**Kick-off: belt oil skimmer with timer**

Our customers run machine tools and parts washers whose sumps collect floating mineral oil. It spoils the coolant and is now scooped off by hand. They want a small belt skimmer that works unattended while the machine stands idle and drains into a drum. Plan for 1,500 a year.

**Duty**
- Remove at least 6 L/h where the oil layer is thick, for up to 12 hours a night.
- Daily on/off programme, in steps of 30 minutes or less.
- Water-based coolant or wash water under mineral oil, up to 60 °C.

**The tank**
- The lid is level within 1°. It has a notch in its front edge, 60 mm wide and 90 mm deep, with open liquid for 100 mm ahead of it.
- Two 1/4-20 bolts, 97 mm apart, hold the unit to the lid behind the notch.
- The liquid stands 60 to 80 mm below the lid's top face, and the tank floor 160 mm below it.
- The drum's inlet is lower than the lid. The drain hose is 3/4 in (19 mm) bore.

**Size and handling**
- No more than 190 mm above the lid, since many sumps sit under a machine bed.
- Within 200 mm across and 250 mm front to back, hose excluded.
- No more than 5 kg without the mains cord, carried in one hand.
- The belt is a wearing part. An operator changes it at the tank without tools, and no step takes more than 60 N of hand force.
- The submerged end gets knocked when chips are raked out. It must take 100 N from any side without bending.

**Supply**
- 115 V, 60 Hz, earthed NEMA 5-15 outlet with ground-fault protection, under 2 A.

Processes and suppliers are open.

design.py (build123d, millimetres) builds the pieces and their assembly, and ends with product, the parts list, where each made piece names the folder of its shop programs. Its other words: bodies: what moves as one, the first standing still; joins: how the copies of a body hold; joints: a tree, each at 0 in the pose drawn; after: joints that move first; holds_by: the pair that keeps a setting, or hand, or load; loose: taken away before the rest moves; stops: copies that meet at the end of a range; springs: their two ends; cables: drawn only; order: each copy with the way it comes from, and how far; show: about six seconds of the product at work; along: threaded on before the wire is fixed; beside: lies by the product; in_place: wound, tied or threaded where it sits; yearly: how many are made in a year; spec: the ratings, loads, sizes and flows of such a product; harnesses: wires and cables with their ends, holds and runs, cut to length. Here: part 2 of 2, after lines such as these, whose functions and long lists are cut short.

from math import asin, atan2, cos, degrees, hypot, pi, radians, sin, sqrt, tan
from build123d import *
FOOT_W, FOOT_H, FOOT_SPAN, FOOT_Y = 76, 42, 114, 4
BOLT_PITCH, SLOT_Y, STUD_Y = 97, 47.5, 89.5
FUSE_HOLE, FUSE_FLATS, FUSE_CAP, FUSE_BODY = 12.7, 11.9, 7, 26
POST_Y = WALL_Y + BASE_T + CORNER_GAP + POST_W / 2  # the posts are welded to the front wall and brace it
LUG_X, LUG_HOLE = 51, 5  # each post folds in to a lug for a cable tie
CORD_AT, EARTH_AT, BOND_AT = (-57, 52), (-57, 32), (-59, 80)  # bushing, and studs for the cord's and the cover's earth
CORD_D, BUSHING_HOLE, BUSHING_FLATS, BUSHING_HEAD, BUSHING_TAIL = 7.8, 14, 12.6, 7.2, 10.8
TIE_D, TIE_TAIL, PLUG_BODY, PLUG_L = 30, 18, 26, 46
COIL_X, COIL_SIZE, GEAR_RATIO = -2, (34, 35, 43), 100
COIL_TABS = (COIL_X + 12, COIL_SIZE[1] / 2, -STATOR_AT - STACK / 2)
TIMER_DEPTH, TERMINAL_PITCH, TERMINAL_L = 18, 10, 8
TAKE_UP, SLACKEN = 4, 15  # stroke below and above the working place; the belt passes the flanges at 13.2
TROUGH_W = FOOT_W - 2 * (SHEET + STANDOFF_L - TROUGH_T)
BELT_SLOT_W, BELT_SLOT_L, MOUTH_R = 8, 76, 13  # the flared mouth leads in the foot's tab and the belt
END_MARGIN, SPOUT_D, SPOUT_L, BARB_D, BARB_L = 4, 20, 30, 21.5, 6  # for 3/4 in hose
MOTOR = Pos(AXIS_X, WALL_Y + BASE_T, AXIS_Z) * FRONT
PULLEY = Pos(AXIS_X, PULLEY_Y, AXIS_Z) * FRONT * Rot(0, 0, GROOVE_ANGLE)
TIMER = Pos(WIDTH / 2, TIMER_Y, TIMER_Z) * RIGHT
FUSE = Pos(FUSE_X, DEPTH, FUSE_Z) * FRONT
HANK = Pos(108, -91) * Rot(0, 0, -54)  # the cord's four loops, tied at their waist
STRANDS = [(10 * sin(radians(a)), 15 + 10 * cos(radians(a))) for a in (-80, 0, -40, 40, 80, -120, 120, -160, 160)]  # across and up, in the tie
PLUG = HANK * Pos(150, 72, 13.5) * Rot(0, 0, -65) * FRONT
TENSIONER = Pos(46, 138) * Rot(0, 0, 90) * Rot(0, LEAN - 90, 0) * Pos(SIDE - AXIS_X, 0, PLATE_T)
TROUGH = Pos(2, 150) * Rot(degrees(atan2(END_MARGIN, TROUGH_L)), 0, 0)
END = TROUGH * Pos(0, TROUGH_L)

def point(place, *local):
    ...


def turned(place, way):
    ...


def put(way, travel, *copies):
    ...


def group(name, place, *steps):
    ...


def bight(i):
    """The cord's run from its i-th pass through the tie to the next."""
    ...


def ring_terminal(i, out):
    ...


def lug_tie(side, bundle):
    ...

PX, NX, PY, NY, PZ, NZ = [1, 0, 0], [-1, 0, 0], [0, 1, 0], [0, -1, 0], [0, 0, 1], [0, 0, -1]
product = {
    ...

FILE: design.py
    "order": [
        put(PZ, 10, "Base-1"), put(NZ, 15, "Earth stud-1", "Earth stud-2"), put(NZ, 20, "Foot-1"),
        group("gearmotor", MOTOR, put(PZ, 10, "Gearbox-1", "Motor-1", "Motor fan-1", "Output shaft-1"), put(PZ, 55, "Shaft seal-1")),
        put(PY, 160, "@gearmotor"), put(NY, 15, *[f"Motor screw-{i}" for i in (1, 2, 3, 4)]),
        put(PZ, 30, "Plug-1", "Plug pins-1"), {"put": ["Twist tie-1"], "in_place": "tied"},
        put(NZ, 15, "Strain relief-1"), put(PZ, 15, "Lock washer-3", "Lock washer-4"), put(PZ, 15, "Earth nut-1", "Earth nut-2"),
        # The cover is built and wired on its back beside the base, within reach of the service loop
        group("cover", Location(),
              put(PZ, 10, "Cover-1"), put(PY, 15, "Earth stud-3"), put(NY, 110, "Lock washer-5"), put(NY, 110, "Earth nut-3"),
              put(PZ, 10, "Handle-1"), put(NZ, 95, "Lock washer-1", "Lock washer-2"),
              put(NZ, 105, "Handle screw-1", "Handle screw-2"), put(PX, 35, "Timer-1", "Timer dial-1"), put(PY, 35, "Fuse holder-1")),
        put(PZ, 95, "@cover"),
        put(NX, 15, "Cover screw-1", "Cover screw-2"), put(PX, 15, "Cover screw-3", "Cover screw-4"), put(PX, 20, "Timer lid-1"),
        put(NY, 50, "Head pulley-1"), put(turned(PULLEY, PX), 25, "Set screw-1"),
        group("stabilizer", TENSIONER,
              put(PZ, 10, "Fork-1"), put(PZ, 10, "Stabilizer bar-1"), put(NZ, 45, "Tail pulley-1"), put(NY, 80, "Axle-1"),
              put(NY, 10, "Push nut-1"), put(PY, 10, "Push nut-2")),
        group("tensioner", TENSIONER,
              put(PZ, 10, "Tension plate-1"), put(NZ, 20, "Stud-1", "Stud-2"), put(PZ, 10, "Trough rest-1"),
              put(NZ, 10, "Tension tube-1"), put(NZ, 75, "Gusset-1"), put(NZ, 75, "Spring-1"), put(NZ, 60, "@stabilizer"),
              put(NY, 20, "Guide screw-1"), put(PZ, 15, "Stud washer-1", "Stud washer-2"), put(PZ, 15, "Stud nut-1", "Stud nut-2")),
        group("trough", TROUGH,
              put(PZ, 10, "Trough-1"), put(NX, 10, "Trough nut-1"), put(PZ, 35, "Pocket wall-1"), put(PY, 10, "Trough end-1"),
              put(PY, 10, "Spout-1"), put(PX, 15, "Trough screw-1"), put(PY, 30, "Hose clamp-1"), put(PY, 30, "Hose-1")),
        put(PZ, 30, "@tensioner"), put(PZ, 30, "@trough"), put(PZ, 60, "Wiper-1", "Wiper-2"), put(PZ, 60, "Belt-1"),
    ],
    "harnesses": [
        {"name": "Mains", "after": "Strain relief-1",
         "ends": {"plug": {"on": "Plug-1", "by": "mould", "at": point(PLUG, 0, 0, PLUG_L), "out": turned(PLUG, PZ)},
                  "strip": {"by": "strip", "at": [*CORD_AT, FOOT_H + 16], "along": PZ},
                  # All push-on receptacles are fully insulated
                  "fuse": {"on": "Fuse holder-1", "by": "spade 4.8", "at": point(FUSE, 0, 0, FUSE_BODY), "out": NY, "row": PX,
                           "pitch": TERMINAL_PITCH, "fitted_in_place": True},
                  "timer": {"on": "Timer-1", "by": "flag 6.3", "at": point(TIMER, 0, 0, -TIMER_DEPTH - TERMINAL_L / 2), "out": NZ, "row": PY,
                            "pitch": TERMINAL_PITCH, "fitted_in_place": True},
                  "motor": {"on": "Motor-1", "by": "spade 4.8", "at": point(MOTOR, *COIL_TABS), "out": PZ, "row": PY,
                            "pitch": TERMINAL_PITCH, "fitted_in_place": True},
                  "earth": ring_terminal(1, NY), "base": ring_terminal(2, NY), "cover": ring_terminal(3, NX)},
         "holds": {"grip": {"by": "Strain relief-1", "at": [*CORD_AT, FOOT_H], "along": PZ},
                   "branch": {"at": [*CORD_AT, FOOT_H + 36], "along": PZ},
                   "left": lug_tie(-1, 6), "join": {"at": [32, POST_Y + LUG_HOLE, 124], "along": PX}, "right": lug_tie(1, 7.5),
                   "split": {"at": [48, 42, 54], "along": PY},
                   **{f"pass{i}": {"by": "tape", "on": "Twist tie-1", "at": point(HANK, 0, *at), "along": turned(HANK, PX)} for i, at in enumerate(STRANDS)}},
         "runs": [["grip", 243, [-54, 46, 16], [-46, 30, 5], [-28, 2, 5], [18, -16, 6], [66, -44, 16], "pass0"],
                  *[bight(i) for i in range(8)], ["pass8", 125, "plug"],
                  ["grip", 16, "strip", 20, "branch"], ["branch", 75, "earth"], ["branch", 48, "base"], ["join", 56, "motor"],
                  # The service loop hangs from the right lug, in the corner furthest from coil and fan
                  {"via": ["branch", 72, "left", 83, "join", 19, "right", 135, [62, 12, 60], "split"], "cover": "sleeve"},
                  ["split", 48, "timer"], ["split", 36, "fuse"], ["split", 80, [40, 90, 50], "cover"]],
         "cables": [{"kind": "3x0.82 SJT cord", "d": CORD_D, "from": "plug", "to": "strip",
                     "cores": [["L", "1", "1", "black", 2], ["N", "2", "2", "white", 2], ["PE", "3", "3", "green"]]}],
         "wires": [["L", "strip.1", "fuse.1", "AWG18 black", 2], ["L1", "fuse.2", "timer.1", "AWG18 black", 2],
                   ["N", "strip.2", "timer.2", "AWG18 white", 2], ["PE", "strip.3", "earth.1", "AWG18 green"],
                   ["N", "timer.3", "motor.1", "AWG18 white", 2], ["LOAD", "timer.4", "motor.2", "AWG18 black", 2],
                   ["PE", "base.1", "cover.1", "AWG18 green"]]},
    ],
    "show": [
        {"move": {"lid": 40}, "seconds": 0.7}, {"move": {"dial": 90}, "seconds": 1}, {"move": {"lid": 0}, "seconds": 0.7},
        {"move": {"drive": 720, "fan": 720 * GEAR_RATIO}, "seconds": 4, "steady": True},
    ],
    "beside": ["Tension plate-1", "Trough-1", "Wiper-1", "Wiper-2", "Hose-1", "Belt-1", "Twist tie-1"],
    "spec": {
        "volts": 115, "watts": 40, "grams": 4200,
        "mates": [["Foot-1", f"holes {BOLT_PITCH}"], ["Spout-1", "hose 19"], ["Plug pins-1", "NEMA 5-15P"], ["Cover-1", "cutout 72"]],
        "work": [{"drive": "drive", "by": "motor", "out": "drive", "travel": 360, "newtons": 200, "rated": 2000},
                 {"drive": "tension", "by": "hand", "out": "tension", "travel": TAKE_UP + SLACKEN}],
        "loads": [{"on": "Head pulley-1", "newtons": 85, "way": NZ}, {"on": "Handle-1", "newtons": 80, "way": PZ},
                  {"joint": "drive", "newton_metres": 2}],
        "flows": [{"of": "mineral oil", "bar": 0, "in": point(TROUGH, TROUGH_W / 6, BELT_SLOT_L / 2, 6), "out": point(END, 0, SPOUT_L - 2, SPOUT_D / 2)}]},
}
